We sell pool equipment online to owners of family pools, who already have a filter pump.
We need a suction pool floor cleaner: the head that works along the floor at the end of the hose.

1. Volume is 30,000 heads a year. Factory cost is to be at most €15 a head, without hoses or tooling.
2. It runs only on the suction of a 0.55 kW filter pump: about 6 m³/h at up to 0.3 bar. Nothing electrical goes in the water.
3. It cleans pools up to 8 by 4 m unattended, including the curve from floor to wall.
4. It fits the push-on cuff of our 32 mm sectional hose. We pack nine 1 m lengths. The hose must not wind itself up.
5. It picks up sand, leaves and grit up to 5 mm.
6. It must not stick to one spot or stay caught at a wall. That complaint brings most of our returns.
7. Put in the water with the pump off, it sinks and stands upright without help.
8. Packed without hoses, the head is at most 430 mm wide, 530 mm long and 330 mm high, and weighs no more than 2 kg. In its carton it survives a courier's drop of 0.8 m.
9. Owners haul it out by the hose: 100 N along the hose. Any part that invites a hand as a handle must take 50 N of lift and a 50 N push sideways.
10. The owner clears blockages and changes wearing parts without tools.
11. It lasts three seasons in sun and chlorinated water, and leaves no rust on a liner.

**Design reasoning**

**What the pump gives**

The only power is 0.3 bar of suction. It can drive water at √(2 × 30,000 / 1,000) = 7.7 m/s at most. The same suction can pin the head down: sealed over a 286 mm circle it would press with 0.03 N/mm² × 64,000 mm² = 1.9 kN. So the head needs a way to turn steady flow into steps, and a skirt that leaks on purpose.

| Drive | For | Against | Choice |
|---|---|---|---|
| Turbine, gears and wheels | steers well | bearings and gears in sandy water; many pieces against a €15 aim | no |
| Hard flapper on a pivot | simple | the pivot wears and grit jams it | no |
| Soft pinch valve | one rubber piece, no pivot | needs enough flow to start | yes |

**The pulse**

The diaphragm is a TPE sleeve with a 2.2 mm wall, flattened at its waist to a 6 mm gap. Fast water lowers the pressure there and the lips shut. The stopped water column jerks the head forward. Hose suction reaches the closed chamber round the sleeve through the gap between inner and outer tube, and opens the lips again, to about 20 mm.

At rest the waist is π × 16.2 × 3 = 153 mm². At 7.7 m/s it passes 4.3 m³/h, less what the hose losses cost, and I estimate that the lips shut at 4.1 to 4.5 m³/h. So even at the full 0.3 bar the pulse may not start, and this needs a tank test.

The inner tube narrows to 19 mm at mid-length. The inlets in the foot add up to about 1,280 mm², over three times the tube's section, so the foot does not throttle the flow.

**Leaning to fit the carton**

The hose tip lies 372 mm along the tube, from a point 20 mm above the floor. Upright, that is 392 mm high, over the 330 mm limit. At 45° it is 20 + (372 + 15.6) × 0.707 = 294 mm. The lean also aims each jerk forward.

**A skirt that seals but lets go**

A rigid skirt would lose the floor at every ridge, so the disc is 3 mm TPU. It is 390 mm across, and 36 fins lift its edge into the wall curve. Holes, 18 grooves across the rim and 48 skids underneath keep water moving. The disc turns freely in the groove of the soft foot.

**Steering and walls**

A fixed float would hold one heading. This one swings 90° to each side round the tube and hinges from 58° down to 30° up, so it trails and changes the heading.

A free-turning deflector wheel, 252 mm across, is meant to meet walls at a slant. At 45° it reaches about 214 mm from the disc's axis, against 195 mm for the disc and 200 mm for the hose spigot. Head-on, the hose touches first. At 45° it does so too: it runs on from the spigot, and 30 mm further up it already reaches (372 + 30) / 2 + 14 = 215 mm.

**Sinking and standing**

The plastics and the sealed float would not sink alone. A 0.51 kg zinc ballast adds 0.51 × 9.81 × (1 − 1/6.7) = 4.3 N under water, and I estimate 3.2 N left for the whole head. Air under the shroud, about 320 cm³, would lift 3.1 N and nearly cancel that. A vent at the shroud's crown lets it out.

Brass would also do as ballast but costs more a kilogram. Bare iron would rust on the liner. Zinc die casts to shape, and epoxy powder seals it.

**One nut holds the stack**

Ballast, shroud and key ring slide down one key on the body. The nut bears on the key ring at 182.5 mm, and the body ends at 181 mm, so the nut clamps the stack and not the body. The float collar and deflector turn on the key ring and stay free.

A full internal thread needs an unscrewing core. The body has 0.95 of a turn, which two straight cores form, and this serves the cost aim. Two teeth on the nut click into 24 notches.

**Pulls and pushes**

- *Hose, 100 N.* The load passes from the outer tube through the retainer's square bead (56 mm², 1.8 MPa) to a washer and the nut. The thread has 0.95 × π × 38.7 × 1.3 = 150 mm² of flank, so 0.7 MPa. The tube's thinnest ring, 97 mm² at the retainer's groove, sees 1.0 MPa. These plastics yield at 25 MPa or more, which leaves room for the nut's hand-tight clamp.
- *Float, 50 N lift.* At 155 mm from the neck of the hinge lug, 14 by 23 mm, this makes about 7.5 MPa. The collar then bears up on the deflector's hub, and the hub on the nut.
- *Float, 50 N sideways.* The neck bends across its 14 mm. With its three cored holes taken off, 50 × 155 / (17 × 14² / 6) = 14 MPa, and I estimate 18 MPa at the worst point. A 12 mm neck would see 25 MPa there, too much for a lasting load.
- *The same push at the end of the swing.* 50 × 195 = 9.8 N·m puts 275 N on the stop and about 15 MPa on the body's key.

**Pieces, materials and processes**

At 30,000 a year every piece repays a mould. Walls are mostly 2 to 3 mm, with draft.

| Pieces | Material | Process | Reason |
|---|---|---|---|
| Finned disc, foot | TPU | injection moulding | stretch into place, resist wear |
| Diaphragm | TPE | injection moulding on one core, four slides | no flash in the waist |
| Main body, cartridge | ABS | injection moulding, slides | stiff, mostly shaded |
| Shroud, float collar, two float shells, outer tube | ASA | injection moulding | sunlight; shells weld |
| Deflector | PP | injection moulding | tough where it sticks out |
| Inlet plate, retaining ring, inner tube, swivel retainer | PP | injection moulding | plain small parts |
| Key ring, nut | rigid PVC | injection moulding | clamped and threaded |
| Two slip washers | HDPE | injection moulding | low friction |
| Ballast | zinc | die casting, tumbling, epoxy powder | weight in little room |

There are no bought parts, cables, motors or rolling bearings. Bearings are plain, mostly with 0.3 mm of play a side so that sand washes out. The outer tube's spigot tapers from 32.4 to 31.2 mm and wedges in the hose cuff.

**Assembly and service**

1. Weld the float shells round the collar's lug, and leak test each float.
2. Put washers, nut and retainer on the outer tube.
3. Join plate, diaphragm, inner tube and retaining ring, slide on the cartridge, and push this unit into the body until two latches click.
4. Stretch on the foot, then the disc.
5. Slide on ballast, shroud, key ring with float, and deflector. Fit the outer tube and tighten the nut by hand.

To reach the diaphragm, the owner pulls off disc and foot, pinches two tabs and draws the cartridge out.

**Check against the brief**

The changes named below, to the lips, rim, tubes and ballast, are not yet in the model: it still has the 2.2 mm diaphragm wall with its ribs at full height and the long, straight tubes.

1. *Volume:* met, since even at two minutes a shot 30,000 shots take a mould 1,000 hours. *Cost:* not costed; pieces and assembly must be priced against the €15 before release. The passive drive, the short thread and the zinc ballast serve it.
2. *Pump:* at 0.3 bar, to be tested. At 0.2 bar, missed by estimate: only about 3.5 m³/h passes the resting waist, and the lips need 4.1 to 4.5 m³/h to shut, so a weak pump is unlikely to start the pulse. Before release the lips must be softened, with a thinner wall or lower ribs, until they shut and reopen at 0.2 bar in the tank; this may cost them wear life. Nothing electrical: met.
3. *Coverage and wall curve:* to be tested.
4. *Hose:* the swivel turns endlessly. Whether it turns before the hose winds up, the fit of the cuff, and its grip at 100 N: to be tested.
5. *Debris:* 5 mm grit passes the 6 mm waist. It must first lift the soft rim, whose grooves are 1.2 mm high. To be tested, with sand and leaves; if grit stays outside, the rim needs arches over 5 mm high.
6. *Sticking:* to be tested. *Walls:* missed until a tank test shows otherwise, since head-on and at 45° the hose touches before the wheel. If the head stays caught, both tubes must be shortened and the outer one bent upward within the wheel's reach. How short and how far bent is still to be worked out, and the test repeated, since the bend turns with the swivel. Head-on, the straight tip now stands at (372 + 15.6) × 0.707 = 274 mm and the wheel's rim at (210 + 126) × 0.707 = 238 mm; a larger wheel alone cannot outreach a hose that runs on straight.
7. *Sinking and standing:* to be tested. I estimate that the weight acts 52 mm ahead of the foot's axis, and the sole ends at 63.5 mm, so the margin is small. If the head tips, zinc must move from the ballast's nose to its apron.
8. *Size:* met with the float trailing, 390 by 469 by 294 mm of the 430 by 530 by 330 mm allowed. Swung aside, the float reaches past the disc. *Mass:* met by estimate, 1.6 kg of 2 kg. *Drop:* to be tested.
9. *Hauling:* outer tube, retainer and thread meet 100 N by calculation. The stretched joints of foot and disc: to be tested. *Handles:* 50 N of lift is met at the float's neck: even from the float's far end, 200 mm out, it makes 10 MPa, and ASA yields at about 40 MPa. The sideways push is met there by estimate, with 18 × 200 / 155 = 23 MPa from the far end, and 155 mm out also as a lasting load: a neck 12 mm thick would bear only about 43 N for long, and the 14 mm one bears 43 × (14/12)² = 58 N. The outer tube, pushed at its tip, meets it with 50 × 160 / 1,500 = 5 MPa at the nut. Deflector and whole stack: to be tested.
10. *Service:* no tools are needed. The hand force to stretch disc and foot off and on: to be tested. Float and collar are one spare, as are outer tube, nut and washers, since they do not come apart.
11. *Sun and chlorine:* to be tested, as is three seasons' flexing of the lips. The ballast cannot rust, but its coating must stay whole.

design.py (build123d, millimetres) builds the pieces and their assembly, and ends with product, the parts list, where each made piece names the folder of its shop programs. Its other words: bodies: what moves as one, the first standing still; joins: how the copies of a body hold; joints: a tree, each at 0 in the pose drawn; holds_by: the pair that keeps a setting, or hand, or load; stops: copies that meet at the end of a range; order: each copy with the way it comes from, and how far; show: about six seconds of the product at work; limbs: a latch, tab or flap that bends as part of its piece; yearly: how many are made in a year; spec: the ratings, loads, sizes and flows of such a product; lead: screwed in along its way. Part 1 of 2:

FILE: design.py
"""Suction pool floor cleaner: the head, from the finned disc to the hose spigot."""
import functools
import math

from build123d import *


# Tube axis. Pieces that sit on it have z along it, and +x toward its underside.
LEAN = 45
AXIS_Z = 20  # where it crosses the axis of the disc
TUBE = Location((0, 0, AXIS_Z), (0, LEAN, 0))
PLAY = 0.3  # a side, so that sand washes out
DRAFT = 0.6
SLOPE = math.tan(math.radians(DRAFT))
LEAD = 0.5  # lead-in chamfers
SQUEEZE = 0.4  # by which a soft piece is drawn into what it seals on

# Stations along the tube axis
S_INLET = 26
S_MOUTH = 33
S_SEAT = 40
S_SOCKET = 47
S_SLEEVE = 51
S_NECK = 103
S_CUFF = 120
S_KEY = 125
S_CARTRIDGE = 143
S_SHOULDER = 147
S_HUB = 152
S_THREAD = 164
S_BODY = 181  # the body ends short of the nut, which so clamps key ring, shroud and ballast
S_NUT = 182.5
S_GRIP = 212
S_SPIGOT = 335
S_INNER = 345
S_TIP = 372

# Finned disc
DISC_R, ROOT_R, TONGUE_R, TONGUE_TIP_W, TONGUE_GAP, TONGUE_ROUND = 195, 146, 169, 8, 3, 1.8
DISC_HOLE_D, DISC_HUB_R, DISC_HUB_STEP = 100, 71, 1.5
DISC_T, DISC_HUB_Z = 3, 8.7
DISC_SEAL_R = 143  # the underside lies on the floor from here outward
SKID_ROWS, SKID_T, SKID_TIP_T, SKID_RAMP = ((84, 101), (105, 124)), 2, 1.4, 3  # from and to
GROOVES, GROOVE_W, GROOVE_H = 18, 8, 1.2
FINS, FIN_START_R, FIN_H, FIN_NOSE, FIN_NOSE_R, FIN_T, FIN_TOP_T = 36, 139, 25, 8.5, 3.4, 3, 2
FIN_CORNER_R = DISC_R + 0.5  # before it is rounded
HOLE_D, HOLE_GROUPS, HOLE_PHASE, HOLE_STEP = 5, 6, 40, 15
HOLE_RINGS = ((88, (-1, 0, 1)), (110, (-1, 0, 1)), (131, (0,)))
RELIEF_D, RELIEF_R, RELIEF_AT, PAIR_R, PAIR_AT = 9, 75, (1, 2, 3, 5), 80, (0, 4)
DISC_TURN = -3

# Foot
SOLE_D, SOLE_T, SOLE_EDGE_T, SOLE_FLAT = 130, 8.5, 8, 57
SOLE_SLOTS, SOLE_SLOT_W, SOLE_SLOT_H, GATE_W = 12, 17, 6, 44  # with the gate at the heel, over three times the section of the inner tube
PAD_POCKET_L, PAD_POCKET_W, PAD_POCKET_H = 12, 4, 4.5
FOOT_NECK_D, FOOT_BORE_D = 99, 88
FOOT_RIM_AF, FOOT_LIP_AF, FOOT_RIM_Z, FOOT_TOP = 108, 93, 22, 32
FOOT_RIB_T, FOOT_RIB_Y, FOOT_RIB_Z = 3, 21, DISC_HUB_Z + DISC_T + 2 * PLAY
FOOT_WINDOW_W, FOOT_GROOVE_H = 40, 3

# Main body
FLANGE_AF, FLANGE_Z, FLANGE_T, FLANGE_EDGE_T = 100, 25, 4, 3.3
SOCKET_D, SOCKET_BORE, BARREL_D, BARREL_BORE, BODY_END_D = 55, 49.4, 48.6, 45.8, 44.5
SLIP = 0.15  # a side, in the bores that slide onto the tapered barrel
KEY_W, KEY_H = 5, 1.5
THREAD_D, THREAD_PITCH, THREAD_DEPTH, THREAD_TURNS, THREAD_FLANK = 40, 3, 1.6, 4, 15  # moulded, trapezoidal and right-handed, with PLAY at crest and root
THREAD_BACKLASH = 0.5
BODY_TURNS = 0.95  # under one turn, so that two straight cores form it
NOTCHES, NOTCH_L, DETENT_R, DETENT_H, DETENT_L = 24, 3.2, 1.8, 0.3, 3.7  # two teeth of the nut click round in notches of the body, and lock the thread

# Diaphragm and its fittings
THROAT_D, MEMBRANE_T = 24, 2.2
LIP_D, BEAD_BEHIND_D, CUFF_D, CUFF_END_D, GROOVE_D = 37, 33, 31, 29.5, 29
WIPER_T, WIPER_SQUEEZE = 1.2, 0.3  # its rubber holds the plate in the cartridge with about 10 N
S_WAIST, WAIST_GAP, LIP_LIFT = 95, 6, 7
# A section of the sleeve: station, half width, half height
SLEEVE = ((S_SEAT, 14, 14), (55, 15, 13.2), (70, 17, 10.4), (84, 18.2, 6.6), (S_WAIST, 18.4, WAIST_GAP / 2 + MEMBRANE_T),
          (104, 17.6, 7.2), (112, 15.6, 11.4), (S_CUFF, 14, 14))
LIP_RIBS, LIP_RIB_T, LIP_RIB_PITCH, LIP_RIB_H = 5, 1.8, 3.8, 2
PLATE_D, PLATE_T, PLATE_WEB, PLATE_RIBS = 45, 4, 2, 12
RING_D, RING_W, RING_LAND, RING_SQUEEZE, RING_GRIP_D, RING_GRIP_T, S_RING = 32.4, 5, 1, 0.3, 37.5, 1.8, 129
CARTRIDGE_D, CARTRIDGE_WALL, CARTRIDGE_EYE, SEAT_LAND, SEAT_PLAY = 45.4, 2, 26.6, 3, 0.2
CARTRIDGE_SLOTS, CARTRIDGE_SLOT_L, CARTRIDGE_SLOT_W = 4, 22, 3
LATCH_W, LATCH_TIP_W, LATCH_T, S_LATCH_TIP = 12, 11, 1.7, -6
S_CATCH, CATCH_H, CATCH_L = 20, 0.6, 4.5  # the barb of a latch: its square face, its depth in the window, its length with the lead-in
LATCH_RIDGES, RIDGE_PITCH, RIDGE_H = 2, 3, 0.8
S_OUTLET = S_CARTRIDGE - CARTRIDGE_WALL  # the lip of the cartridge stops the diaphragm here against the suction
INNER_D, INNER_BORE = 24, 21.4
BARBS, BARB_PITCH, BARB_H = 8, 3, 0.15
TUBE_BEAD = ((0, 1.5), (0.7, 4.5), (0.7, 6), (0, 6))  # on the end of the inner tube: height, way from the end
PIPS, PIP_D, PIP_H, S_PIP = 4, 4, 1, 329

# Shroud. An outline: rear x, front x, half width at the rear and at the front, squareness, rear z, front z, sag of its sides
SHROUD_Z, SHROUD_WALL, NECK_D, NECK_SWELL = 33, 3, 83, 0.12
SKIRT = ((-67, 116, 64.5, 68.5, 0.55, SHROUD_Z, SHROUD_Z, 0),
         (-65.6, 117, 64.3, 68.3, 0.55, SHROUD_Z + 1.2, SHROUD_Z + 1.2, 0),
         (-56, 109, 56, 52, 0.38, 42, 53, 4),
         (-54, 107.5, 54, 50.4, 0.36, 42.3, 53.3, 4),
         (-46, 101, 44, 46, 0.2, 48, 58, 4))
SKIRT_INSIDE = ((-62.5, 113.5, 61.5, 66, 0.55, SHROUD_Z, SHROUD_Z, 0),
                (-52.5, 106, 53, 49, 0.38, 39.8, 50.8, 4),
                (-44, 98.2, 41.4, 43.4, 0.2, 45.8, 55.8, 4))
SLEEVE_WALL = 1.6  # at its tip
SHROUD_SLEEVE_WALL = 2
FLUTES = (((78, 0.45), (38, 0.75)), ((64, 0.22), (40, 0.42)))  # from and to: angle on the outline, share of the skirt's height
FLUTE_R, FLUTE_DEPTH = 5, 0.7
VENT_R, VENT_W, VENT_ARC = 36.3, 4, 40

# The nose hangs opposite the float, and the apron over the foot balances it: under water the whole head bears down inside its sole.
S_BALLAST, S_CHIN, BALLAST_WALL, BALLAST_RING_D, BALLAST_PLAY = 84, 48.5, 5, 63, 0.4
NOSE_OUTLINE, NOSE_CHAMFER, NOSE_SHOULDER = ((56, 16), (40.5, 28.5), (12, 30)), 12, 28
NOSE_POCKET = ((34, 2.7), (50, 2.7), (50, 13), (38.5, 23), (18.5, 25), (31, 13.5))
APRON_Z, APRON_T = FOOT_TOP + 1, 5.6
APRON_OUTLINE = ((54, 24), (50, 51.5), (6, 50), (-29, 42), (-44, 18))  # as it lies over the foot

# Float collar and key ring
COLLAR_D, COLLAR_TOP_D, COLLAR_WALL, COLLAR_EDGE, COLLAR_GAP = 82, 71, 2.3, 4, 1
KEY_RING_D, KEY_RING_NECK_D, KEY_RING_FLANGE_D, KEY_RING_T = 56, 52, 74, 3
JOURNAL_D, STACK_PLAY = 47.8, 1  # the sleeve that the deflector runs on, and the room over the shoulder of the body
STOP_H, STOP_RIB_T, STOP_RIB_Y, SWING = 8, 2.2, 6, 90
HINGE_R, S_HINGE = 59.5, 131
LUG_T, LUG_FILLET = 14, 1
LUG_D, LUG_W, LUG_FLARE, LUG_NECK = 36.4, 17, 1.5, 23
LUG_CORE_D, LUG_CORE_R, LUG_CORE_AT = 2, 19.5, 19  # three holes core the neck out

# Float. It has x along the arm from the hinge, and y along the hinge.
ARM_RISE, FLOAT_DOWN, FLOAT_UP = 39, 58, 30
HINGE_D, HINGE_W, HINGE_BORE, HINGE_BELL = 42, 32, 25, 37
TRUNNION_D, FLOAT_WALL, TONGUE_W, TONGUE_H = 29.6, 2.7, 1.2, 1.2
DIRECTOR_W, DIRECTOR_H, COLLAPSE = 0.8, 0.6, 0.4  # the energy director of the weld, and how far the halves close as it melts
MELT_GAP = DIRECTOR_H - COLLAPSE  # which the melt fills
# Its three tiers. A section: top (x, z), bottom (x, z), half width, depth of the widest line, fullness below that line
BACK = ((0, 19.5, 0, -4, 13.5, 9, 2.6), (62, 21.5, 62, -3, 13, 9, 2.6), (94, 23, 93, -1, 14, 9, 2.6), (119, 25, 114, 6, 30, 7, 4),
        (148, 24, 137, 6, 46, 7, 4.5), (169, 1, 155, -11, 46, 7, 4.5), (179, -19, 167, -29, 43, 5, 4.5),
        (181.5, -24.5, 172.5, -31.5, 26, 4, 3.5), (181.5, -29.5, 179, -31.5, 2.5, 1.5, 2.4))
WAISTBAND = ((88, 13, 88, 7, 2.5, 2, 2.4), (102, 17, 97, 1, 13, 4, 3.5), (120, 19, 111, -1, 27, 4, 4.5), (146, 19, 128, -5, 42, 4, 5),
             (165, -1, 143, -21, 42, 4, 5), (176, -21, 160, -35, 38, 3.5, 5), (177, -27, 166, -37, 22, 3, 4), (175.5, -33.5, 172.5, -36.5, 2.5, 1.2, 2.4))
BELLY = ((80, 10, 80, 5, 2.5, 1.5, 2.4), (98, 12, 92, -5, 9, 4, 3), (117, 12, 105, -17, 22, 5, 3.2), (140, 10, 122, -29, 37, 5, 3.3),
         (158, -8, 139, -38, 37, 5, 3.3), (170, -25, 154, -41, 32, 4, 3.3), (170, -31.5, 160, -41.5, 18, 3, 3), (168.5, -37.5, 165.5, -40.5, 2.5, 1.2, 2.4))

# Deflector
DEFLECTOR_D, S_RIM, RIM_H, RIM_T, RIM_ROUND = 252, 194, 17.5, 3.8, 1.5
HUB_D, HUB_TOP_D = 56, 53
SPOKES, SPOKE_SAG, SPOKE_TOP_SAG = 3, 7, 6
SPOKE_W, SPOKE_TIP_W, SPOKE_TOP_W, SPOKE_TIP_TOP_W, SPOKE_WALL = 17, 10, 8, 6.5, 2.2  # a channel, open toward the floor
DEFLECTOR_TURN = 38

# Outer tube and its swivel
OUTER_D, SPIGOT_D, SPIGOT_TIP_D = 33, 32.4, 31.2  # the spigot wedges in the cuff of a 32 mm sectional cleaner hose
OUTER_BORE = 26.4
BEAD_D, BEAD_W, S_BEADS = 40, 3.6, (242, 249.5)
GRIP_D, GRIP_TOP_D, GRIP_BORE, GRIP_RIBS, GRIP_RIB_H, GRIP_RIB_W, GRIP_RIB_L = 46, 43.5, 40, 18, 1.2, 3.4, 21
NUT_FLANGE_D, NUT_FLANGE_T = 51, 2
WASHER_D, WASHER_T, NUT_FLOOR, TUBE_FLANGE_T = 36.4, 1.5, 3, 3
S_TAIL, S_SNAP, SNAP = 152, 156, 0.6
SWIVEL_PLAY, END_PLAY = 0.2, 0.4  # a side and along the tube

ON_Z = (Align.CENTER, Align.CENTER, Align.MIN)


def polar(r, degrees):
    return r * math.cos(math.radians(degrees)), r * math.sin(math.radians(degrees))


def turned(*points, plane=Plane.XZ):
    """A half section (radius, height) to revolve; a third number rounds that corner."""
    with BuildSketch(plane) as half:
        Polygon(*[p[:2] for p in points], align=None)
        for r, z, radius in (p for p in points if len(p) == 3):
            fillet(half.vertices().sort_by_distance((r, z, 0))[0], radius)
    return half.sketch


def level(z):
    """The level plane at a height over the floor, as a piece on the tube axis sees it."""
    return Plane(TUBE.inverse() * Pos(0, 0, z))


def barrel_r(s):
    return BARREL_D / 2 + (S_SHOULDER - s) * SLOPE


def body_end_r(s):
    return BODY_END_D / 2 + (S_NUT - s) * SLOPE


def journal_r(s):
    return JOURNAL_D / 2 + (S_NUT - s) * SLOPE


def socket_bore_r(s):
    return SOCKET_BORE / 2 + (S_MOUTH - s) * SLOPE


def mirrored(*points):
    """An outline from its half on the +y side."""
    return [*points, *[(x, -y) for x, y in reversed(points) if y]]


S_NUT_RIDGE = S_THREAD + 2.5
S_BODY_RIDGE = S_NUT_RIDGE + 1.5 * THREAD_PITCH - THREAD_BACKLASH / 2 + 0.02  # the nut is drawn tight against it


def along_thread(start, turns, *points):
    """A section (radius, height over start), swept along the helix of the thread."""
    with BuildPart() as swept:
        with BuildLine() as path:
            Helix(THREAD_PITCH, turns * THREAD_PITCH, THREAD_D / 2, center=(0, 0, start))
        with BuildSketch(Plane.XZ):
            Polygon(*[(r, start + z) for r, z in points], align=None)
        sweep(path=path.line, is_frenet=True)
    return swept.part.solid()


def thread_section(way):
    """The ridge of the nut (1) or of the body (-1)."""
    crest, root = (THREAD_DEPTH - PLAY) / 2, -(THREAD_DEPTH + PLAY) / 2 - 0.3
    middle = THREAD_D / 2 - crest
    half = lambda out: (THREAD_PITCH - THREAD_BACKLASH) / 4 - out * math.tan(math.radians(THREAD_FLANK))
    return [(middle + way * out, side * half(out)) for out, side in ((root, -1), (crest, -1), (crest, 1), (root, 1))][::way]


def make_disc():
    hub_top, pitch, group = DISC_HUB_Z + DISC_T, 360 / FINS, 360 / HOLE_GROUPS
    skirt_z = DISC_HUB_Z - DISC_HUB_STEP
    with BuildPart() as fin:
        with BuildSketch(Plane.XZ) as blade:
            Polygon((FIN_START_R, 1), (TONGUE_R - 1, 1), (FIN_CORNER_R, FIN_H - FIN_NOSE), (FIN_CORNER_R - 1.5, FIN_H + 0.5), (FIN_START_R, DISC_T - 0.2), align=None)
            fillet(blade.vertices().sort_by(Axis.X)[-2:], FIN_NOSE_R)
        extrude(amount=FIN_T, both=True)
        with BuildSketch(Plane.YZ):
            Polygon((-FIN_T / 2, 0), (FIN_T / 2, 0), (FIN_TOP_T / 2, FIN_H + 1), (-FIN_TOP_T / 2, FIN_H + 1), align=None)
        extrude(amount=DISC_R + 5, mode=Mode.INTERSECT)
    with BuildPart() as skids:
        with BuildSketch(Plane.XZ):
            for start, end in SKID_ROWS:
                roof = [(r, skirt_z * (DISC_SEAL_R - r) / (DISC_SEAL_R - DISC_HUB_R - 1) + LEAD) for r in (end, start)]
                Polygon((start + SKID_RAMP, 0), (end - SKID_RAMP, 0), *roof, align=None)
        extrude(amount=SKID_T, both=True)
        with BuildSketch(Plane.YZ):
            Polygon((-SKID_TIP_T / 2, 0), (SKID_TIP_T / 2, 0), (SKID_T / 2, skirt_z), (-SKID_T / 2, skirt_z), align=None)
        extrude(amount=DISC_SEAL_R, mode=Mode.INTERSECT)
    with BuildPart() as disc:
        revolve(turned((DISC_HOLE_D / 2, DISC_HUB_Z), (SOLE_D / 2 + 2, DISC_HUB_Z), (DISC_HUB_R + 1, skirt_z), (DISC_SEAL_R, 0), (TONGUE_R + 2, 0), (TONGUE_R + 2, DISC_T),
                       (DISC_SEAL_R, DISC_T), (DISC_HUB_R + 1, skirt_z + DISC_T), (DISC_HUB_R, hub_top, 0.8), (DISC_HOLE_D / 2, hub_top)), Axis.Z)
        # Tongues, each with its fin
        half_gap, half_tip = math.degrees(TONGUE_GAP / 2 / ROOT_R), math.degrees(TONGUE_TIP_W / 2 / TONGUE_R)
        tongue = ((ROOT_R, half_gap - pitch / 2), (TONGUE_R, -half_tip), (TONGUE_R, half_tip), (ROOT_R, pitch / 2 - half_gap))
        with BuildSketch() as outline:
            Polygon(*[polar(r, k * pitch + a) for k in range(FINS) for r, a in tongue], align=None)
            fillet(outline.vertices(), TONGUE_ROUND)
        extrude(amount=hub_top + 1, mode=Mode.INTERSECT)
        with PolarLocations(0, FINS):
            add(fin.part)
        # Skids between the holes keep the skirt off the floor under suction; they are short, so that it still bends
        with PolarLocations(0, 360 // HOLE_STEP, start_angle=HOLE_PHASE + HOLE_STEP / 2):
            add(skids.part)
        # Grooves across the sealing rim, through which water sweeps the floor
        with BuildSketch(), PolarLocations((SKID_ROWS[-1][1] + ROOT_R) / 2 + GROOVE_W / 2, GROOVES, start_angle=pitch / 2):
            RectangleRounded(ROOT_R - SKID_ROWS[-1][1] + GROOVE_W / 2, GROOVE_W, 2)
        extrude(amount=GROOVE_H, mode=Mode.SUBTRACT)
        # Holes that let water under the disc, so that it doesn't stick
        with BuildSketch():
            with Locations(*[polar(r, HOLE_PHASE + k * group + n * HOLE_STEP) for k in range(HOLE_GROUPS) for r, steps in HOLE_RINGS for n in steps],
                           *[polar(PAIR_R, HOLE_PHASE + (k + 0.5) * group + n * HOLE_STEP / 2) for k in PAIR_AT for n in (-1, 1)]):
                Circle(HOLE_D / 2)
            with Locations(*[polar(RELIEF_R, HOLE_PHASE + (k + 0.5) * group) for k in RELIEF_AT]):
                Circle(RELIEF_D / 2)
        extrude(amount=hub_top + 1, mode=Mode.SUBTRACT)
    return disc.part


def flange_outline(grown=0):
    """The eight-sided flange of the body; its front and rear sides are a little pointed, for draft."""
    a = FLANGE_AF / 2 + grown
    b = a * math.tan(math.radians(22.5))
    return mirrored((a, 0), (a - LEAD, b), (b, a), (-b, a), (LEAD - a, b), (-a, 0))


def make_foot():
    bore, neck, rim = FOOT_BORE_D / 2, FOOT_NECK_D / 2, FOOT_RIM_AF / 2
    with BuildPart() as foot:
        # Sole and neck
        revolve(turned((0, 0), (SOLE_D / 2, 0, 1.5), (SOLE_D / 2, SOLE_EDGE_T, 1), (neck, SOLE_T), (neck, FOOT_RIM_Z + 1), (0, FOOT_RIM_Z + 1)), Axis.Z)
        split(bisect_by=Plane.YZ.offset(-SOLE_FLAT))
        # Rim, and the ribs under it that keep the disc down
        with BuildSketch(Plane.XY.offset(FOOT_RIM_Z)):
            RegularPolygon(rim, 8, major_radius=False, rotation=22.5)
        extrude(amount=FOOT_TOP - FOOT_RIM_Z, taper=1)
        with BuildSketch(Plane.XY.offset(FOOT_RIB_Z)):
            rib = mirrored((rim - LEAD, FOOT_RIB_T / 2), (0, FOOT_RIB_T), (LEAD - rim, FOOT_RIB_T / 2))
            with Locations((0, FOOT_RIB_Y), (0, -FOOT_RIB_Y)):
                Polygon(*rib, align=None)
            Polygon(*rib, align=None, rotation=90)
        extrude(amount=FOOT_RIM_Z - FOOT_RIB_Z)
        # Mouth
        revolve(turned((0, 0), (bore + 2, 0), (bore + LEAD, 3), (bore, FLANGE_Z), (0, FLANGE_Z)), Axis.Z, mode=Mode.SUBTRACT)
        # Groove for the flange of the body, and the four lips over it; the front one gives way to the leaning barrel
        with BuildSketch(Plane.XY.offset(FLANGE_Z)):
            Polygon(*flange_outline(-SQUEEZE), align=None)
        extrude(amount=FOOT_GROOVE_H, mode=Mode.SUBTRACT)
        with BuildSketch(Plane.XY.offset(FLANGE_Z + FOOT_GROOVE_H)):
            Polygon(*flange_outline(-SQUEEZE), align=None)
            Rectangle(FOOT_LIP_AF, FOOT_LIP_AF, mode=Mode.INTERSECT)
            with Locations(((FOOT_TOP - AXIS_Z) * math.tan(math.radians(LEAN)), 0)):
                Ellipse((SOCKET_D / 2 + PLAY) / math.cos(math.radians(LEAN)), SOCKET_D / 2 + PLAY)
        extrude(amount=FOOT_TOP, mode=Mode.SUBTRACT)
        # Windows under the front and rear lips
        with Locations((0, 0, FLANGE_Z)):
            Box(FOOT_RIM_AF + 2, FOOT_WINDOW_W, FOOT_GROOVE_H, align=ON_Z, mode=Mode.SUBTRACT)
        # Slots in the sole, through which water and dirt come in
        with BuildPart(mode=Mode.PRIVATE) as slot:
            with BuildSketch(Plane.YZ.offset(bore - 5)):
                Trapezoid(SOLE_SLOT_W, SOLE_SLOT_H, 75, align=(Align.CENTER, Align.MIN))
            extrude(amount=SOLE_D / 2)
        with PolarLocations(0, SOLE_SLOTS, start_angle=180 / SOLE_SLOTS):
            add(slot.part, mode=Mode.SUBTRACT)
        # Pockets that core out the pads between the slots
        with BuildSketch(), PolarLocations((bore + SOLE_D / 2) / 2, SOLE_SLOTS - 3, start_angle=-120, angular_range=240, endpoint=True):
            SlotOverall(PAD_POCKET_L, PAD_POCKET_W)
        extrude(amount=PAD_POCKET_H, taper=3, mode=Mode.SUBTRACT)
        # Gate at the heel, as high as the sole, for leaves, twigs and pebbles
        with BuildSketch(Plane.YZ.offset(-SOLE_D / 2)):
            Trapezoid(GATE_W, SOLE_T + 0.1, 75, align=(Align.CENTER, Align.MIN))
        extrude(amount=SOLE_D / 2, mode=Mode.SUBTRACT)
    return foot.part


FLANGE_PLANE = level(FLANGE_Z)
S_BARREL_END = S_CARTRIDGE + 1
THREAD_BORE_R = THREAD_D / 2 + PLAY
MOUTH_R = THREAD_BORE_R + 0.1
DETENT_AT = MOUTH_R + DETENT_H - DETENT_R


def cartridge_r(s):
    return CARTRIDGE_D / 2 - (s - S_SEAT) * SLOPE


BODY_BORE = ((socket_bore_r(-S_MOUTH), -S_MOUTH), (SOCKET_BORE / 2, S_MOUTH), (SOCKET_BORE / 2 - 0.1, S_SEAT), (BARREL_BORE / 2, S_SEAT),
             (cartridge_r(S_BARREL_END) + SEAT_PLAY, S_BARREL_END), (THREAD_BORE_R + 0.3, S_BARREL_END + 1), (THREAD_BORE_R, S_BODY_RIDGE),
             (THREAD_BORE_R, S_BODY_RIDGE + BODY_TURNS * THREAD_PITCH), (MOUTH_R, S_BODY - LEAD), (MOUTH_R + 0.4, S_BODY))


def make_main_body():
    with BuildPart() as body:
        revolve(turned((0, -S_MOUTH), (SOCKET_D / 2, -S_MOUTH), (SOCKET_D / 2, S_SOCKET), (barrel_r(S_SOCKET), S_SOCKET), (barrel_r(S_SHOULDER - 1), S_SHOULDER - 1), (BARREL_D / 2 - 1, S_SHOULDER),
                       (body_end_r(S_SHOULDER), S_SHOULDER), (body_end_r(S_BODY), S_BODY - LEAD), (body_end_r(S_BODY) - 0.4, S_BODY), (0, S_BODY)), Axis.Z)
        split(bisect_by=FLANGE_PLANE)
        with BuildPart():
            for z, less in ((0, 1), (1, 0), (FLANGE_T, 0)):
                with BuildSketch(FLANGE_PLANE.offset(z)):
                    Polygon(*flange_outline(-less), align=None)
            loft(ruled=True)
            with BuildSketch(Plane(FLANGE_PLANE.origin, x_dir=FLANGE_PLANE.y_dir, z_dir=FLANGE_PLANE.x_dir)):
                edge = FLANGE_AF / 2 + 1
                Polygon((-edge, 0), (edge, 0), (edge, FLANGE_EDGE_T), (0, FLANGE_T), (-edge, FLANGE_EDGE_T), align=None)
            extrude(amount=FLANGE_AF, both=True, mode=Mode.INTERSECT)
        # Key for the ballast, the shroud and the key ring
        with BuildSketch(Plane.XZ):
            Polygon((1 - BARREL_D / 2, S_SOCKET), *[(-barrel_r(s) - KEY_H, s) for s in (S_SOCKET, S_KEY - 4)], (1 - BARREL_D / 2, S_KEY), align=None)
        extrude(amount=KEY_W / 2, both=True)
        revolve(turned((0, -S_MOUTH), *BODY_BORE, (0, S_BODY)), Axis.Z, mode=Mode.SUBTRACT)
        # Windows for the latches of the cartridge, on the inlet side of its seat
        with Locations((0, 0, S_CATCH - SEAT_PLAY)):
            Box(LATCH_W + 2 * PLAY, SOCKET_D + 1, CATCH_L + 2 * SEAT_PLAY, align=ON_Z, mode=Mode.SUBTRACT)
        add(along_thread(S_BODY_RIDGE, BODY_TURNS, *thread_section(-1)))
        with Locations((0, 0, S_BODY - NOTCH_L)), PolarLocations(DETENT_AT, NOTCHES):
            Cylinder(DETENT_R + 0.02, NOTCH_L, align=ON_Z, mode=Mode.SUBTRACT)
    return body.part


def sleeve_form(wall=0.0):
    with BuildPart() as form:
        for s, width, height in SLEEVE:
            with BuildSketch(Plane.XY.offset(s)):
                Ellipse(width - wall, height - wall)
        loft()
    return form.part


def make_diaphragm():
    bore, groove = THROAT_D / 2, GROOVE_D / 2
    front, back = S_MOUTH + SQUEEZE, S_MOUTH + PLATE_T - SQUEEZE
    wiper, s_wiper = CARTRIDGE_D / 2 - CARTRIDGE_WALL + WIPER_SQUEEZE, S_MOUTH + PLATE_T + LEAD
    with BuildPart() as diaphragm:
        add(sleeve_form())
        # Ribs that stiffen each lip lengthwise, before and behind the waist
        for k in range(LIP_RIBS):
            x = (k - (LIP_RIBS - 1) / 2) * LIP_RIB_PITCH
            with BuildSketch(Plane.YZ.offset(x)):
                for rows in (SLEEVE[1:4], SLEEVE[5:7]):
                    crest = [(height * math.sqrt(1 - (x / width) ** 2) + LIP_RIB_H, s) for s, width, height in rows]
                    side = [(crest[0][0] - 2 * LIP_RIB_H, crest[0][1] - 6), *crest, (crest[-1][0] - 2 * LIP_RIB_H, crest[-1][1] + 6)]
                    Polygon(*side, *[(-y, s) for y, s in reversed(side)], align=None)
            extrude(amount=LIP_RIB_T / 2, both=True)
        # Inlet with the groove for the plate, and behind it the wiper that grips the bore of the cartridge
        revolve(turned((bore + 2, S_INLET, 1), (LIP_D / 2, S_INLET, 2), (LIP_D / 2, front), (groove, front), (groove, back), (BEAD_BEHIND_D / 2, back), (BEAD_BEHIND_D / 2 + 1, s_wiper),
                       (wiper, s_wiper), (wiper, s_wiper + WIPER_T, LEAD), (groove, S_SEAT), (0, S_SEAT), (0, S_SEAT - 1), (bore, S_SEAT - 1), (bore, S_MOUTH - 2)), Axis.Z)
        # Outlet cuff with the groove for the ring, which slides off over a low ramp
        revolve(turned((0, S_CUFF), (groove, S_CUFF), (CUFF_D / 2, S_CUFF + 3), (CUFF_D / 2, S_RING), (groove, S_RING), (groove, S_RING + RING_W - 1), (CUFF_END_D / 2, S_RING + RING_W + 1),
                       (groove - LEAD, S_OUTLET), (0, S_OUTLET)), Axis.Z)
        add(sleeve_form(MEMBRANE_T), mode=Mode.SUBTRACT)
        revolve(turned((0, S_MOUTH), (bore, S_MOUTH), (bore, S_SEAT), (0, S_SEAT)), Axis.Z, mode=Mode.SUBTRACT)
        revolve(turned((0, S_CUFF), (bore, S_CUFF), *[(bore + h, S_CUFF + z) for h, z in TUBE_BEAD], (bore, S_OUTLET - 1), (bore + 1, S_OUTLET), (0, S_OUTLET)), Axis.Z, mode=Mode.SUBTRACT)
    return diaphragm.part


def make_inlet_plate():
    inner, outer, web = GROOVE_D / 2 - SQUEEZE, PLATE_D / 2 - SEAT_PLAY, PLATE_T - PLATE_WEB
    with BuildPart() as plate:
        revolve(turned((inner, 0), (inner + PLATE_WEB, 0), (inner + PLATE_WEB, web), (outer - PLATE_WEB, web), (outer - PLATE_WEB, 0), (outer, 0),
                       (outer, PLATE_T), (inner, PLATE_T)), Axis.Z)
        with PolarLocations((inner + outer) / 2, PLATE_RIBS):
            Box(outer - inner - PLATE_WEB, PLATE_WEB * 0.6, web, align=ON_Z)
    return plate.part


def make_retaining_ring():
    inner, outer, grip, land = GROOVE_D / 2 - RING_SQUEEZE, RING_D / 2, RING_GRIP_D / 2, (RING_W - RING_LAND) / 2
    with BuildPart() as ring:
        # A narrow land between two ramps presses the cuff, and two thumbs push on the flange
        revolve(turned((inner + LEAD, 0), (grip, 0), (grip, RING_GRIP_T, LEAD), (outer, RING_GRIP_T, LEAD), (outer - 0.1, RING_W, LEAD),
                       (inner + LEAD, RING_W), (inner, RING_W - land), (inner, land)), Axis.Z)
    return ring.part


CARTRIDGE_BORE = ((PLATE_D / 2 + 0.3, S_MOUTH), (PLATE_D / 2, S_MOUTH + 1), (PLATE_D / 2, S_MOUTH + PLATE_T),
                  (CARTRIDGE_D / 2 - CARTRIDGE_WALL + 0.4, S_MOUTH + PLATE_T), (CARTRIDGE_D / 2 - CARTRIDGE_WALL, S_MOUTH + PLATE_T + LEAD),
                  (cartridge_r(S_OUTLET) - CARTRIDGE_WALL, S_OUTLET), (CARTRIDGE_EYE / 2, S_OUTLET), (CARTRIDGE_EYE / 2, S_CARTRIDGE))


def latch_r(s):
    """The outside of a latch, which follows the bore of the socket."""
    return socket_bore_r(s) - SEAT_PLAY


def make_cartridge():
    seat, crest = latch_r(S_MOUTH), socket_bore_r(S_CATCH) + CATCH_H
    ridges = [(latch_r(s) + height, s) for k in range(LATCH_RIDGES)
              for s, height in ((S_LATCH_TIP + (k + way) * RIDGE_PITCH, height) for way, height in ((0.1, 0), (0.4, RIDGE_H), (0.6, RIDGE_H), (0.9, 0)))]
    # Two latches run on past the flange of the body as tabs: finger and thumb pinch them free with 5 N, and draw the cartridge out by them
    with BuildPart() as latches:
        revolve(turned((latch_r(S_LATCH_TIP) - LATCH_T, S_LATCH_TIP), (latch_r(S_LATCH_TIP), S_LATCH_TIP), *ridges, (latch_r(S_CATCH), S_CATCH), (crest, S_CATCH), (crest, S_CATCH + 1),
                       (latch_r(S_CATCH + CATCH_L), S_CATCH + CATCH_L), (seat, S_MOUTH), (seat - LATCH_T, S_MOUTH)), Axis.Z)
        with BuildSketch(Plane.XZ) as outline:
            Polygon((-LATCH_TIP_W / 2, S_LATCH_TIP), (LATCH_TIP_W / 2, S_LATCH_TIP), (LATCH_W / 2, S_MOUTH), (-LATCH_W / 2, S_MOUTH), align=None)
            fillet(outline.vertices().sort_by(Axis.X)[1:3], 3)
        extrude(amount=SOCKET_D, both=True, mode=Mode.INTERSECT)
    with BuildPart() as cartridge:
        revolve(turned(*CARTRIDGE_BORE, (cartridge_r(S_CARTRIDGE), S_CARTRIDGE, 2), (CARTRIDGE_D / 2, S_SEAT), (seat - 0.3, S_SEAT), (seat, S_MOUTH + SEAT_LAND), (seat, S_MOUTH)), Axis.Z)
        add(latches.part)
        # Slots that let the suction into the chamber
        for k in range(CARTRIDGE_SLOTS // 2):
            with BuildSketch(Plane.XZ.rotated((0, 0, k * 360 / CARTRIDGE_SLOTS))):
                half, foot = CARTRIDGE_SLOT_W / 2, S_CARTRIDGE - CARTRIDGE_SLOT_L
                Polygon((-half, foot), (half, foot), (half + LEAD, S_CARTRIDGE), (-half - LEAD, S_CARTRIDGE), align=None)
            extrude(amount=CARTRIDGE_D, both=True, mode=Mode.SUBTRACT)
    return cartridge.part


INNER_L = S_INNER - S_CUFF


def make_inner_tube():
    outer, bore = INNER_D / 2, INNER_BORE / 2
    first = S_RING - S_CUFF
    barbs = [p for k in range(BARBS) for p in ((outer, first + k * BARB_PITCH), (outer + BARB_H, first + (k + 0.8) * BARB_PITCH))]
    with BuildPart() as tube:
        revolve(turned((bore, 0), (outer - LEAD, 0), (outer, LEAD), *[(outer + h, z) for h, z in TUBE_BEAD], *barbs, (outer, first + BARBS * BARB_PITCH),
                       (outer, INNER_L - LEAD), (outer - LEAD, INNER_L),
                       (bore, INNER_L), (bore - INNER_L / 2 * SLOPE, INNER_L / 2)), Axis.Z)
        # Pips that centre it in the outer tube and keep the ring gap open
        with Locations((0, 0, S_PIP - S_CUFF)), PolarLocations(outer - LEAD, PIPS), Locations(Rot(0, 90, 0)):
            Cone(PIP_D / 2 + LEAD, PIP_D / 2 - 1, PIP_H + LEAD, align=ON_Z)
    return tube.part


def skirt_point(row, degrees):
    """A point on an outline of the shroud: 0 is its nose, 180 its heel."""
    x0, x1, rear, front, square, z0, z1, sag = row
    c, s = polar(1, degrees)
    r = 1 + square * ((c ** 16 + s ** 16) ** (-1 / 16) - 1)
    f = (r * c + 1) / 2
    return (TUBE.inverse() * Pos(x0 + (x1 - x0) * f, r * s * (rear + (front - rear) * f), z0 + (z1 - z0) * f - 4 * sag * f * (1 - f))).position


def shroud_form(skirt, neck_d, neck_s):
    """The skirt, ruled from outline to outline, and the neck that flows from the last of them to a circle."""
    angles = [k * 180 / 32 for k in range(33)]
    outlines = [[skirt_point(row, a) for a in angles] for row in skirt]
    top = [Vector(*polar(neck_d / 2, a), neck_s) for a in angles]
    middle = [(a + b) / 2 + Vector(a.X - b.X, a.Y - b.Y) * NECK_SWELL for a, b in zip(outlines[-1], top)]
    rails = [Wire([Edge.make_spline(row, [Vector(0, row[1].Y), Vector(0, -row[-2].Y)], parameters=list(range(33)), scale=False)]) for row in (*outlines, middle, top)]
    side = [*Shell.make_loft(rails[:-2], ruled=True).faces(), *Shell.make_loft(rails[-3:]).faces()]
    ends = [Face(Wire([rail.edge(), rail.edge().mirror(Plane.XZ)])) for rail in (rails[0], rails[-1])]
    return Solid(Shell([*side, *[face.mirror(Plane.XZ) for face in side], *ends])).fix()


def keyway(bottom, top, side=SLIP):
    """The groove that takes the key of the body; it narrows upward."""
    with BuildPart() as groove:
        grow = (top - bottom) * SLOPE
        with BuildSketch(Plane.XY.offset(bottom)), Locations((-barrel_r(bottom), 0)):
            Rectangle(2 * (KEY_H + PLAY), KEY_W + 2 * (grow + side))
        extrude(amount=top - bottom, taper=DRAFT)
    return groove.part


def flute(start, end):
    """A shallow groove along the skirt, between two places on it."""
    sections = []
    for k in range(9):
        angle, up = (a + (b - a) * k / 8 for a, b in zip(start, end))
        on = lambda a: skirt_point(SKIRT[1], a) * (1 - up) + skirt_point(SKIRT[2], a) * up
        along, across = on(angle + 1) - on(angle - 1), skirt_point(SKIRT[2], angle) - skirt_point(SKIRT[1], angle)
        out = along.cross(across).normalized()
        depth = FLUTE_DEPTH if 0 < k < 8 else -0.3
        sections.append(Wire.make_circle(FLUTE_R, Plane(on(angle) + out * (FLUTE_R - depth), x_dir=out, z_dir=along)))
    return Solid.make_loft(sections)


def make_shroud():
    under, bore = S_NECK - SHROUD_WALL, barrel_r(S_SLEEVE) + SLIP
    grow, tip = (S_NECK - S_SLEEVE) * SLOPE, bore + SHROUD_SLEEVE_WALL
    with BuildPart() as shroud:
        add(shroud_form(SKIRT, NECK_D, S_NECK))
        for ends in FLUTES:
            add([flute(*ends), flute(*ends).mirror(Plane.XZ)], mode=Mode.SUBTRACT)
        add(shroud_form(SKIRT_INSIDE, NECK_D - 2 * SHROUD_WALL, under), mode=Mode.SUBTRACT)
        # Sleeve that stands on the ballast, with the groove for the key of the body
        revolve(turned((0, S_SLEEVE), (tip, S_SLEEVE), (tip + grow, under), (0, under)), Axis.Z)
        with BuildSketch(Plane.XY.offset(under)), Locations((-barrel_r(S_SLEEVE), 0)):
            Rectangle(2 * (KEY_H + PLAY + grow + SLEEVE_WALL), KEY_W + 4 * grow + 2 * (SLIP + SLEEVE_WALL))
        extrude(amount=S_SLEEVE - under, taper=DRAFT)
        revolve(turned((0, S_SLEEVE), (bore + PLAY, S_SLEEVE), (bore, S_SLEEVE + PLAY), (barrel_r(S_NECK) + SLIP, S_NECK), (0, S_NECK)), Axis.Z, mode=Mode.SUBTRACT)
        add(keyway(S_SLEEVE, S_NECK), mode=Mode.SUBTRACT)
        # Vent at the crown, under the collar: it opens past the flange of the key ring, and lets the air out as the head is flooded
        with BuildSketch(Plane.XY.offset(under)):
            with BuildLine(mode=Mode.PRIVATE) as crown:
                CenterArc((0, 0), VENT_R, 180 - VENT_ARC / 2, VENT_ARC)
            SlotArc(crown.wire(), VENT_W)
        extrude(amount=SHROUD_WALL, taper=1, mode=Mode.SUBTRACT)
    return shroud.part


NOSE_X = NOSE_OUTLINE[0][0]
APRON_DROP = (APRON_Z - AXIS_Z) / math.cos(math.radians(LEAN))  # the station of the apron's underside on the tube axis
BALLAST_BOTTOM = ((-NOSE_X, APRON_DROP - NOSE_X), (S_CHIN - APRON_DROP, S_CHIN), (NOSE_X - NOSE_CHAMFER, S_CHIN), (NOSE_X + NOSE_CHAMFER, S_CHIN + 2 * NOSE_CHAMFER))
BALLAST_SIDE = (*BALLAST_BOTTOM, (BALLAST_BOTTOM[-1][0], S_NECK), (-NOSE_X, S_NECK))
BALLAST_BORE = ((SOCKET_D / 2 + BALLAST_PLAY + 1, -S_INLET), (SOCKET_D / 2 + BALLAST_PLAY, S_SOCKET, BALLAST_PLAY), (barrel_r(S_SOCKET) + BALLAST_PLAY + 0.1, S_SOCKET),
                (barrel_r(S_SOCKET) + BALLAST_PLAY, S_SLEEVE))


def make_ballast():
    ring, clear = BALLAST_RING_D / 2, barrel_r(S_SLEEVE) + SLIP + SHROUD_SLEEVE_WALL + 2 * BALLAST_PLAY
    with BuildPart() as pockets:
        with BuildSketch(Plane.XY.offset(S_SEAT)) as outline:
            Polygon(*NOSE_POCKET, align=None)
            fillet(outline.vertices(), 2)
        extrude(amount=S_BALLAST - S_SEAT + 1, taper=-1.2)
        with BuildSketch(Plane.XZ):
            Polygon(*BALLAST_SIDE, align=None)
            offset(amount=-BALLAST_WALL, kind=Kind.INTERSECTION)
        extrude(amount=NOSE_X, both=True, mode=Mode.INTERSECT)
        mirror(about=Plane.XZ)
    with BuildPart() as ballast:
        # Nose, with a cheek on each side that runs down to the ring
        with BuildSketch(Plane.XY.offset(S_INLET)) as outline:
            Polygon(*mirrored(*NOSE_OUTLINE), align=None)
            fillet(outline.vertices(), 2)
        extrude(amount=S_BALLAST - S_INLET, taper=DRAFT)
        split(bisect_by=Plane((NOSE_SHOULDER, 0, S_BALLAST), z_dir=(S_BALLAST - S_SLEEVE, 0, NOSE_OUTLINE[-1][0] - NOSE_SHOULDER)))
        # Ring round the socket of the body, and the apron
        revolve(turned((0, -S_INLET), (ring + 1, -S_INLET), (ring, S_SLEEVE, 0.8), (0, S_SLEEVE)), Axis.Z)
        with BuildPart():
            for z, less in ((0, 0), (APRON_T, 1)):
                with BuildSketch(level(APRON_Z + z)) as outline, Locations((z * math.tan(math.radians(LEAN)), 0)):
                    Polygon(*mirrored(*[(x - less * x / 100, y - less * y / 100) for x, y in APRON_OUTLINE]), align=None)
                    fillet(outline.vertices(), 6)
            loft(ruled=True)
        with BuildSketch(Plane.XZ):
            Polygon(*BALLAST_SIDE, align=None)
        extrude(amount=NOSE_X, both=True, mode=Mode.INTERSECT)
        add(pockets.part, mode=Mode.SUBTRACT)
        # Its seat is clamped between the socket of the body and the sleeve of the shroud, and the key clocks it
        revolve(turned((0, -S_INLET), *BALLAST_BORE, (clear, S_SLEEVE, BALLAST_PLAY), (clear + 0.7, S_BALLAST), (0, S_BALLAST)), Axis.Z, mode=Mode.SUBTRACT)
        add(keyway(S_SOCKET, S_SLEEVE, PLAY), mode=Mode.SUBTRACT)
    return ballast.part


S_RING_TOP = S_SHOULDER + 2


def make_key_ring():
    bore, outer, flange, neck = barrel_r(S_NECK) + SLIP, KEY_RING_D / 2, S_NECK + KEY_RING_T, KEY_RING_NECK_D / 2
    grow, top, step = (S_SHOULDER - S_NECK) * SLOPE, S_HUB - PLAY, S_SHOULDER + STACK_PLAY
    with BuildPart() as ring:
        rim = KEY_RING_FLANGE_D / 2
        # The ends of this half wall stop the swing of the collar
        revolve(turned((rim - KEY_RING_T, flange), (rim, flange), (rim - 0.15, flange + STOP_H), (rim - KEY_RING_T + 0.15, flange + STOP_H)), Axis.Z)
        split(bisect_by=Plane((STOP_RIB_Y + STOP_RIB_T / 2, 0, flange), z_dir=(1, 0, -SLOPE)))
        with Locations((0, 0, S_NECK)):
            Cylinder(rim, KEY_RING_T, align=ON_Z)
        # The collar turns on its lower step and the deflector on its sleeve, on whose end the nut bears
        revolve(turned((0, flange), (outer, flange), (outer - grow, S_RING_TOP, LEAD), (neck, S_RING_TOP), (neck, top), (journal_r(top), top),
                       (JOURNAL_D / 2, S_NUT, 0.2), (0, S_NUT)), Axis.Z)
        revolve(turned((0, S_NECK), (bore + PLAY, S_NECK), (bore, S_NECK + PLAY), (barrel_r(step) + SLIP, step - 1), (barrel_r(step) + SLIP - 1, step), (body_end_r(step) + SLIP + PLAY, step),
                       (body_end_r(step) + SLIP, step + PLAY), (body_end_r(S_NUT) + SLIP, S_NUT), (0, S_NUT)), Axis.Z, mode=Mode.SUBTRACT)
        add(keyway(S_NECK, S_KEY + 1), mode=Mode.SUBTRACT)
    return ring.part


S_COLLAR = S_NECK + COLLAR_GAP
S_COLLAR_TOP = S_HUB - 2 * PLAY


def make_float_collar():
    foot, under, outer = S_NECK + KEY_RING_T, S_RING_TOP + 0.2, COLLAR_D / 2
    bore = KEY_RING_D / 2 + PLAY
    grow = (under - foot) * SLOPE
    eye, ring, neck, edge = TRUNNION_D / 2 + PLAY, LUG_D / 2, LUG_T / 2, LUG_W / 2
    with BuildPart() as lug:
        half = ((eye + 0.05, neck), (eye + LUG_FLARE, edge), (ring - 0.15, edge))
        revolve(turned((eye, 0), *half, (ring, 0), *[(r, -y) for r, y in reversed(half)], plane=Plane.XY), Axis.Y)
        with BuildSketch(Plane.XZ):
            Rectangle(HINGE_R - outer + 6, LUG_NECK, align=(Align.MIN, Align.CENTER))
            Circle(ring - 1, mode=Mode.SUBTRACT)
            with Locations(*[polar(LUG_CORE_R, k * LUG_CORE_AT) for k in (-1, 0, 1)]):
                Circle(LUG_CORE_D / 2, mode=Mode.SUBTRACT)
        extrude(amount=neck, both=True)
    with BuildPart() as collar:
        with Locations((-HINGE_R, 0, S_HINGE)):
            add(lug.part)
        revolve(turned((0, S_COLLAR), (outer, S_COLLAR), (COLLAR_TOP_D / 2, S_COLLAR_TOP, COLLAR_EDGE), (0, S_COLLAR_TOP)), Axis.Z)
        root = collar.edges(Select.NEW)
        fillet([edge for edge in root if edge.center().X < 0 and abs(edge.center().Y) < neck + 0.1], LUG_FILLET)
        revolve(turned((0, S_COLLAR), (outer - COLLAR_WALL, S_COLLAR), (COLLAR_TOP_D / 2 - COLLAR_WALL + 0.3, under), (bore + SLEEVE_WALL + grow, under), (bore + SLEEVE_WALL, foot),
                       (bore + LEAD, foot), (bore, foot + LEAD), (bore - grow, under), (KEY_RING_NECK_D / 2 + PLAY, under), (KEY_RING_NECK_D / 2 + PLAY, S_COLLAR_TOP), (0, S_COLLAR_TOP)), Axis.Z, mode=Mode.SUBTRACT)
        # Two ribs that box the lug in; their feet meet the stops of the key ring
        with BuildPart():
            with BuildSketch(Plane.XZ):
                Polygon((2 - outer, foot + PLAY), (-bore - LEAD, foot + PLAY), (-bore - LEAD, under), (1.8 - COLLAR_TOP_D / 2, under), align=None)
            extrude(amount=2 * STOP_RIB_Y, both=True)
            with BuildSketch(Plane.YZ), Locations((STOP_RIB_Y, 0), (-STOP_RIB_Y, 0)):
                tip, root = STOP_RIB_T / 2, STOP_RIB_T / 2 + grow
                Polygon((-tip, foot), (tip, foot), (root, under), (-root, under), align=None)
            extrude(amount=-outer, mode=Mode.INTERSECT)
    return collar.part


def fair(rows, count=44):
    """Sections at even steps on the fair curve that the given ones shape."""
    mix = lambda a, b, f: [u + (v - u) * f for u, v in zip(a, b)]
    for _ in range(5):
        rows = [rows[0], *[mix(a, b, f) for a, b in zip(rows, rows[1:]) for f in (0.25, 0.75)], rows[-1]]
    steps = [math.dist(a[:5], b[:5]) for a, b in zip(rows, rows[1:])]
    out = []
    for i in range(count):
        s, k = i * sum(steps) / (count - 1), 0
        while k < len(steps) - 1 and s > steps[k]:
            s, k = s - steps[k], k + 1
        out.append(mix(rows[k], rows[k + 1], s / steps[k]))
    return out


def hollowed(rows, roof):
    """The sections of the room inside a tier; a lower tier has less of a roof, and opens into the one above."""
    out = []
    for k, (x0, z0, x1, z1, half, crown, full) in enumerate(rows):
        before, after = rows[max(k - 1, 0)], rows[min(k + 1, len(rows) - 1)]
        top, down = Vector(x0, z0), Vector(x1 - x0, z1 - z0)
        unit = down.normalized()
        run = math.dist(before[:4], after[:4]) / math.sqrt(2)
        flare = math.atan2(after[4] - before[4], run)
        wall = min(1.1 * FLOAT_WALL, down.length / 2 - 1)
        top += Vector(-unit.Y, unit.X) * FLOAT_WALL * math.sin(flare)
        a, b = top + unit * wall * roof, top + down - unit * wall
        out.append((a.X, a.Y, b.X, b.Y, max(half - FLOAT_WALL * math.cos(flare), 5), crown * (b - a).length / down.length, full))
    return out


def float_section(x0, z0, x1, z1, half, crown, full):
    """Half a section of the float, from a little beyond the seam on top round to the same below; it leans in from the seam, for draft."""
    top, down = Vector(x0, 0, z0), Vector(x1 - x0, 0, z1 - z0)
    points = []
    for k in range(19):
        c, s = polar(1, 12 * k - 18)
        n, depth = (2.1, crown) if c > 0 else (full, down.length - crown)
        r = (abs(c) ** n + abs(s) ** n) ** (-1 / n)
        points.append(top + down.normalized() * (crown - r * c * (depth - min(0.04 * half, 0.3 * depth) * r * s)) + Vector(0, half * r * s, 0))
    return Wire([Edge.make_spline(points, parameters=list(range(len(points)))), Edge.make_line(points[-1], points[0])])


def tier(rows):
    return Solid.make_loft([float_section(*row) for row in fair(rows)])


NECK_AT = 180 + LEAN - ARM_RISE  # the way from the hinge to the collar, as the float sees it


@functools.cache
def float_forms():
    """The outside of one half of the float, and its dry room."""
    outer, side = HINGE_D / 2, HINGE_W / 2
    with BuildPart() as outside:
        for rows in (BACK, WAISTBAND, BELLY):
            add(tier(rows))
        revolve(turned((0, -6), (outer + 0.15, -6), (outer - 0.4, side, 1), (0, side), plane=Plane.XY), Axis.Y)
        split(bisect_by=Plane.ZX)
    with BuildPart() as room:
        for rows, roof in ((BACK, 1), (WAISTBAND, 0.4), (BELLY, 0.2)):
            add(tier(hollowed(rows, roof)))
        revolve(turned((0, -side), (outer - 0.1, -side), (outer + 0.9, side), (0, side), plane=Plane.XY), Axis.Y, mode=Mode.SUBTRACT)
    return outside.part, room.part


def seam_line(room, offset):
    """The line that runs round the dry room at a distance, in the plane of the seam."""
    seam = section(room, Plane.ZX).face().outer_wire().offset_2d(offset)
    return Edge.make_spline([seam @ (k / 360) for k in range(360)], periodic=True)


def director(middle, count=360, span=15):
    """The energy director: a pointed ridge along the middle of the tongue."""
    line = [middle @ (k / count) for k in range(count)]
    across = [(line[(k + 1) % count] - line[k - 1]).cross(Vector(0, 1, 0)).normalized() * DIRECTOR_W / 2 for k in range(count)]
    rails = []
    for side, high in ((-1, 0), (0, DIRECTOR_H), (1, 0)):
        points = [line[k % count] + across[k % count] * side - Vector(0, TONGUE_H + high, 0) for k in range(count + 1)]
        rails.append([Edge.make_spline(points[k:k + span + 1], parameters=list(range(span + 1))) for k in range(0, count, span)])
    return Solid(Shell([Face.make_surface_from_curves(a, b) for k in range(3) for a, b in zip(rails[k - 1], rails[k])])).fix()

def float_shell(tongue):
    """One half of the float, with the tongue of the weld seam or with its rebate."""
    outside, room = float_forms()
    bore, side, cheek = HINGE_BORE / 2, HINGE_W / 2, LUG_T / 2 + PLAY
    trunnion, wall, deep = TRUNNION_D / 2, LUG_D / 2 + 1.5 * PLAY, LUG_W / 2 + PLAY
    step = Face(Wire([seam_line(room, TONGUE_W + (0 if tongue else 0.1))]))
    with BuildPart() as shell:
        add(outside)
        if tongue:
            extrude(step, amount=TONGUE_H, dir=(0, -1, 0))
        else:
            extrude(step, amount=TONGUE_H + MELT_GAP, dir=(0, 1, 0), mode=Mode.SUBTRACT)
        add(room, mode=Mode.SUBTRACT)
        # Bell-mouthed eye, and round it the groove in which the lug of the collar turns
        revolve(turned((0, 0), (bore, 0), (bore + 0.3, side / 2, 14), (HINGE_BELL / 2, side), (0, side), plane=Plane.XY), Axis.Y, mode=Mode.SUBTRACT)
        revolve(turned((trunnion, 0), (wall, 0), (wall - 0.2, deep), (trunnion + LUG_FLARE, deep), (trunnion + 0.05, cheek), plane=Plane.XY), Axis.Y, mode=Mode.SUBTRACT)
        # Slot for the neck of the lug; its ends are the stops of the hinge
        with BuildSketch(Plane.XZ):
            ends = [(NECK_AT - FLOAT_UP, -90), (NECK_AT + FLOAT_DOWN, 90)]
            (a, b), (d, c) = [[Vector(polar(r, way)) + Vector(polar(LUG_NECK / 2, way + off)) for r in (10, HINGE_D)] for way, off in ends]
            Polygon(a, b, c, d, polar(10, NECK_AT + (FLOAT_DOWN - FLOAT_UP) / 2), align=None)
            Circle(trunnion + 1.5, mode=Mode.SUBTRACT)
        extrude(amount=-cheek, mode=Mode.SUBTRACT)
        # Energy directors round the dry room and on the trunnion, as moulded: their tips melt as the halves close, and fill the gap over them
        middle = (bore + trunnion) / 2
        if tongue:
            add(director(seam_line(room, TONGUE_W / 2)))
            revolve(turned((middle - DIRECTOR_W / 2, 0), (middle + DIRECTOR_W / 2, 0), (middle, -DIRECTOR_H), plane=Plane.XY), Axis.Y)
        else:
            revolve(turned((middle - TONGUE_W / 2, 0), (middle + TONGUE_W / 2, 0), (middle + TONGUE_W / 2, MELT_GAP), (middle - TONGUE_W / 2, MELT_GAP), plane=Plane.XY), Axis.Y, mode=Mode.SUBTRACT)
    return shell.part


def make_float_shell_near():
    return float_shell(tongue=True)


def make_float_shell_far():
    with BuildPart() as shell:
        add(mirror(float_shell(tongue=False), Plane.XZ, mode=Mode.PRIVATE))
    return shell.part


S_HUB_TOP = S_NUT - LEAD
SPOKE_ROOT, SPOKE_TIP = (HUB_TOP_D / 2 - 1, S_HUB + 1.5), (DEFLECTOR_D / 2 - RIM_T / 2, S_RIM + 1)
SPOKE_TOP_ROOT, SPOKE_TOP_TIP = (SPOKE_ROOT[0], S_HUB_TOP - 7), (SPOKE_TIP[0], S_RIM + RIM_H - 3)


def spoke_form(wall=0.0):
    """A spoke, from inside the hub to inside the rim; with a wall, the hollow under it."""
    low, high = SagittaArc(SPOKE_ROOT, SPOKE_TIP, -SPOKE_SAG), SagittaArc(SPOKE_TOP_ROOT, SPOKE_TOP_TIP, -SPOKE_TOP_SAG)
    start, end = SPOKE_ROOT[0] - 1.5, SPOKE_TIP[0]
    height = lambda arc, r: arc.arc_center.Y - math.sqrt(arc.radius ** 2 - (r - arc.arc_center.X) ** 2)
    with BuildPart() as form:
        for f in (k / 8 for k in range(9)):
            r = start + (end - start) * f
            foot, crown = (SPOKE_W + (SPOKE_TIP_W - SPOKE_W) * f) / 2 - wall, (SPOKE_TOP_W + (SPOKE_TIP_TOP_W - SPOKE_TOP_W) * f) / 2 - wall
            bottom, top = height(low, r) - 1 - bool(wall), height(high, r) - 1.2 * wall
            with BuildSketch(Plane.YZ.offset(r)) as outline:
                Polygon((-foot, bottom), (foot, bottom), (crown, top), (-crown, top), align=None)
                fillet(outline.vertices().sort_by(Axis.Y)[-2:], 0.75 * crown)
        loft()
    return form.part


def dish():
    """Half a section of what lies under the spokes."""
    with BuildSketch(Plane.XZ) as half:
        with BuildLine():
            SagittaArc(SPOKE_ROOT, SPOKE_TIP, -SPOKE_SAG)
            Polyline(SPOKE_TIP, (SPOKE_TIP[0], S_RIM - 1), (DEFLECTOR_D, S_RIM - 1), (DEFLECTOR_D, S_NECK), (0, S_NECK), (0, SPOKE_ROOT[1]), SPOKE_ROOT)
        make_face()
    return half.sketch


def make_deflector():
    rim, bore, crown = DEFLECTOR_D / 2, journal_r(S_HUB) + PLAY, S_RIM + RIM_H
    with BuildPart() as hollow:
        add(spoke_form(SPOKE_WALL))
        revolve(turned((HUB_D / 2, S_HUB - 1), (rim - RIM_T, S_HUB - 1), (rim - RIM_T - 1, crown), (HUB_D / 2 + 1, crown)), Axis.Z, mode=Mode.INTERSECT)
    with BuildPart() as spoke:
        add(spoke_form())
        add(hollow.part, mode=Mode.SUBTRACT)
        revolve(dish(), Axis.Z, mode=Mode.SUBTRACT)
    with BuildPart() as deflector:
        revolve(turned((0, S_HUB), (HUB_D / 2, S_HUB), (HUB_TOP_D / 2, S_HUB_TOP, 1), (0, S_HUB_TOP)), Axis.Z)
        with BuildSketch(Plane.XZ):
            with BuildLine():
                wall = Polyline((rim - RIM_T + 0.4, crown - RIM_ROUND), (rim - RIM_T, S_RIM), (rim, S_RIM), (rim - 0.4, crown - RIM_ROUND))
                Spline(wall @ 1, (rim - RIM_T / 2, crown), wall @ 0, tangents=(wall % 1, wall % 0))
            make_face()
        revolve(axis=Axis.Z)
        with PolarLocations(0, SPOKES):
            add(spoke.part)
        revolve(turned((0, S_HUB), (bore + PLAY, S_HUB), (bore, S_HUB + PLAY), (journal_r(S_HUB_TOP) + PLAY, S_HUB_TOP), (0, S_HUB_TOP)), Axis.Z, mode=Mode.SUBTRACT)
    return deflector.part


S_WASHERS = (S_THREAD - WASHER_T, S_NUT + NUT_FLOOR + END_PLAY / 2)  # as they lie when the hose pulls
OUTER_TAIL_R = OUTER_BORE / 2 + (S_SPIGOT - S_TAIL) * SLOPE * 0.9


def make_outer_tube():
    r, flange, s_flange = OUTER_D / 2, GRIP_BORE / 2 - PLAY, S_WASHERS[1] + WASHER_T + END_PLAY / 2
    collar = lambda s, top, t, edge: ((r, s), (top, s + 0.3, edge), (top, s + t - 0.3, edge), (r, s + t))
    with BuildPart() as tube:
        revolve(turned((OUTER_TAIL_R, S_TAIL), (r - LEAD, S_TAIL), (r, S_TAIL + 1.5),
                       (r, S_SNAP - 1), (r - SNAP, S_SNAP - 1), (r - SNAP, S_SNAP + 0.5), (r, S_SNAP + 2),  # groove for the retainer
                       *collar(s_flange, flange, TUBE_FLANGE_T, LEAD),  # thrust flange
                       *collar(S_GRIP - 2.5, GRIP_BORE / 2, TUBE_FLANGE_T + 2, LEAD),  # the upper journal, which closes the top of the nut
                       *[p for s in S_BEADS for p in collar(s - BEAD_W / 2, BEAD_D / 2, BEAD_W, 1.4)],
                       (r, S_SPIGOT - LEAD), (SPIGOT_D / 2, S_SPIGOT), (SPIGOT_TIP_D / 2, S_TIP, 1),
                       (OUTER_BORE / 2 + (S_TIP - S_SPIGOT) * SLOPE, S_TIP), (OUTER_BORE / 2, S_SPIGOT)), Axis.Z)
    return tube.part
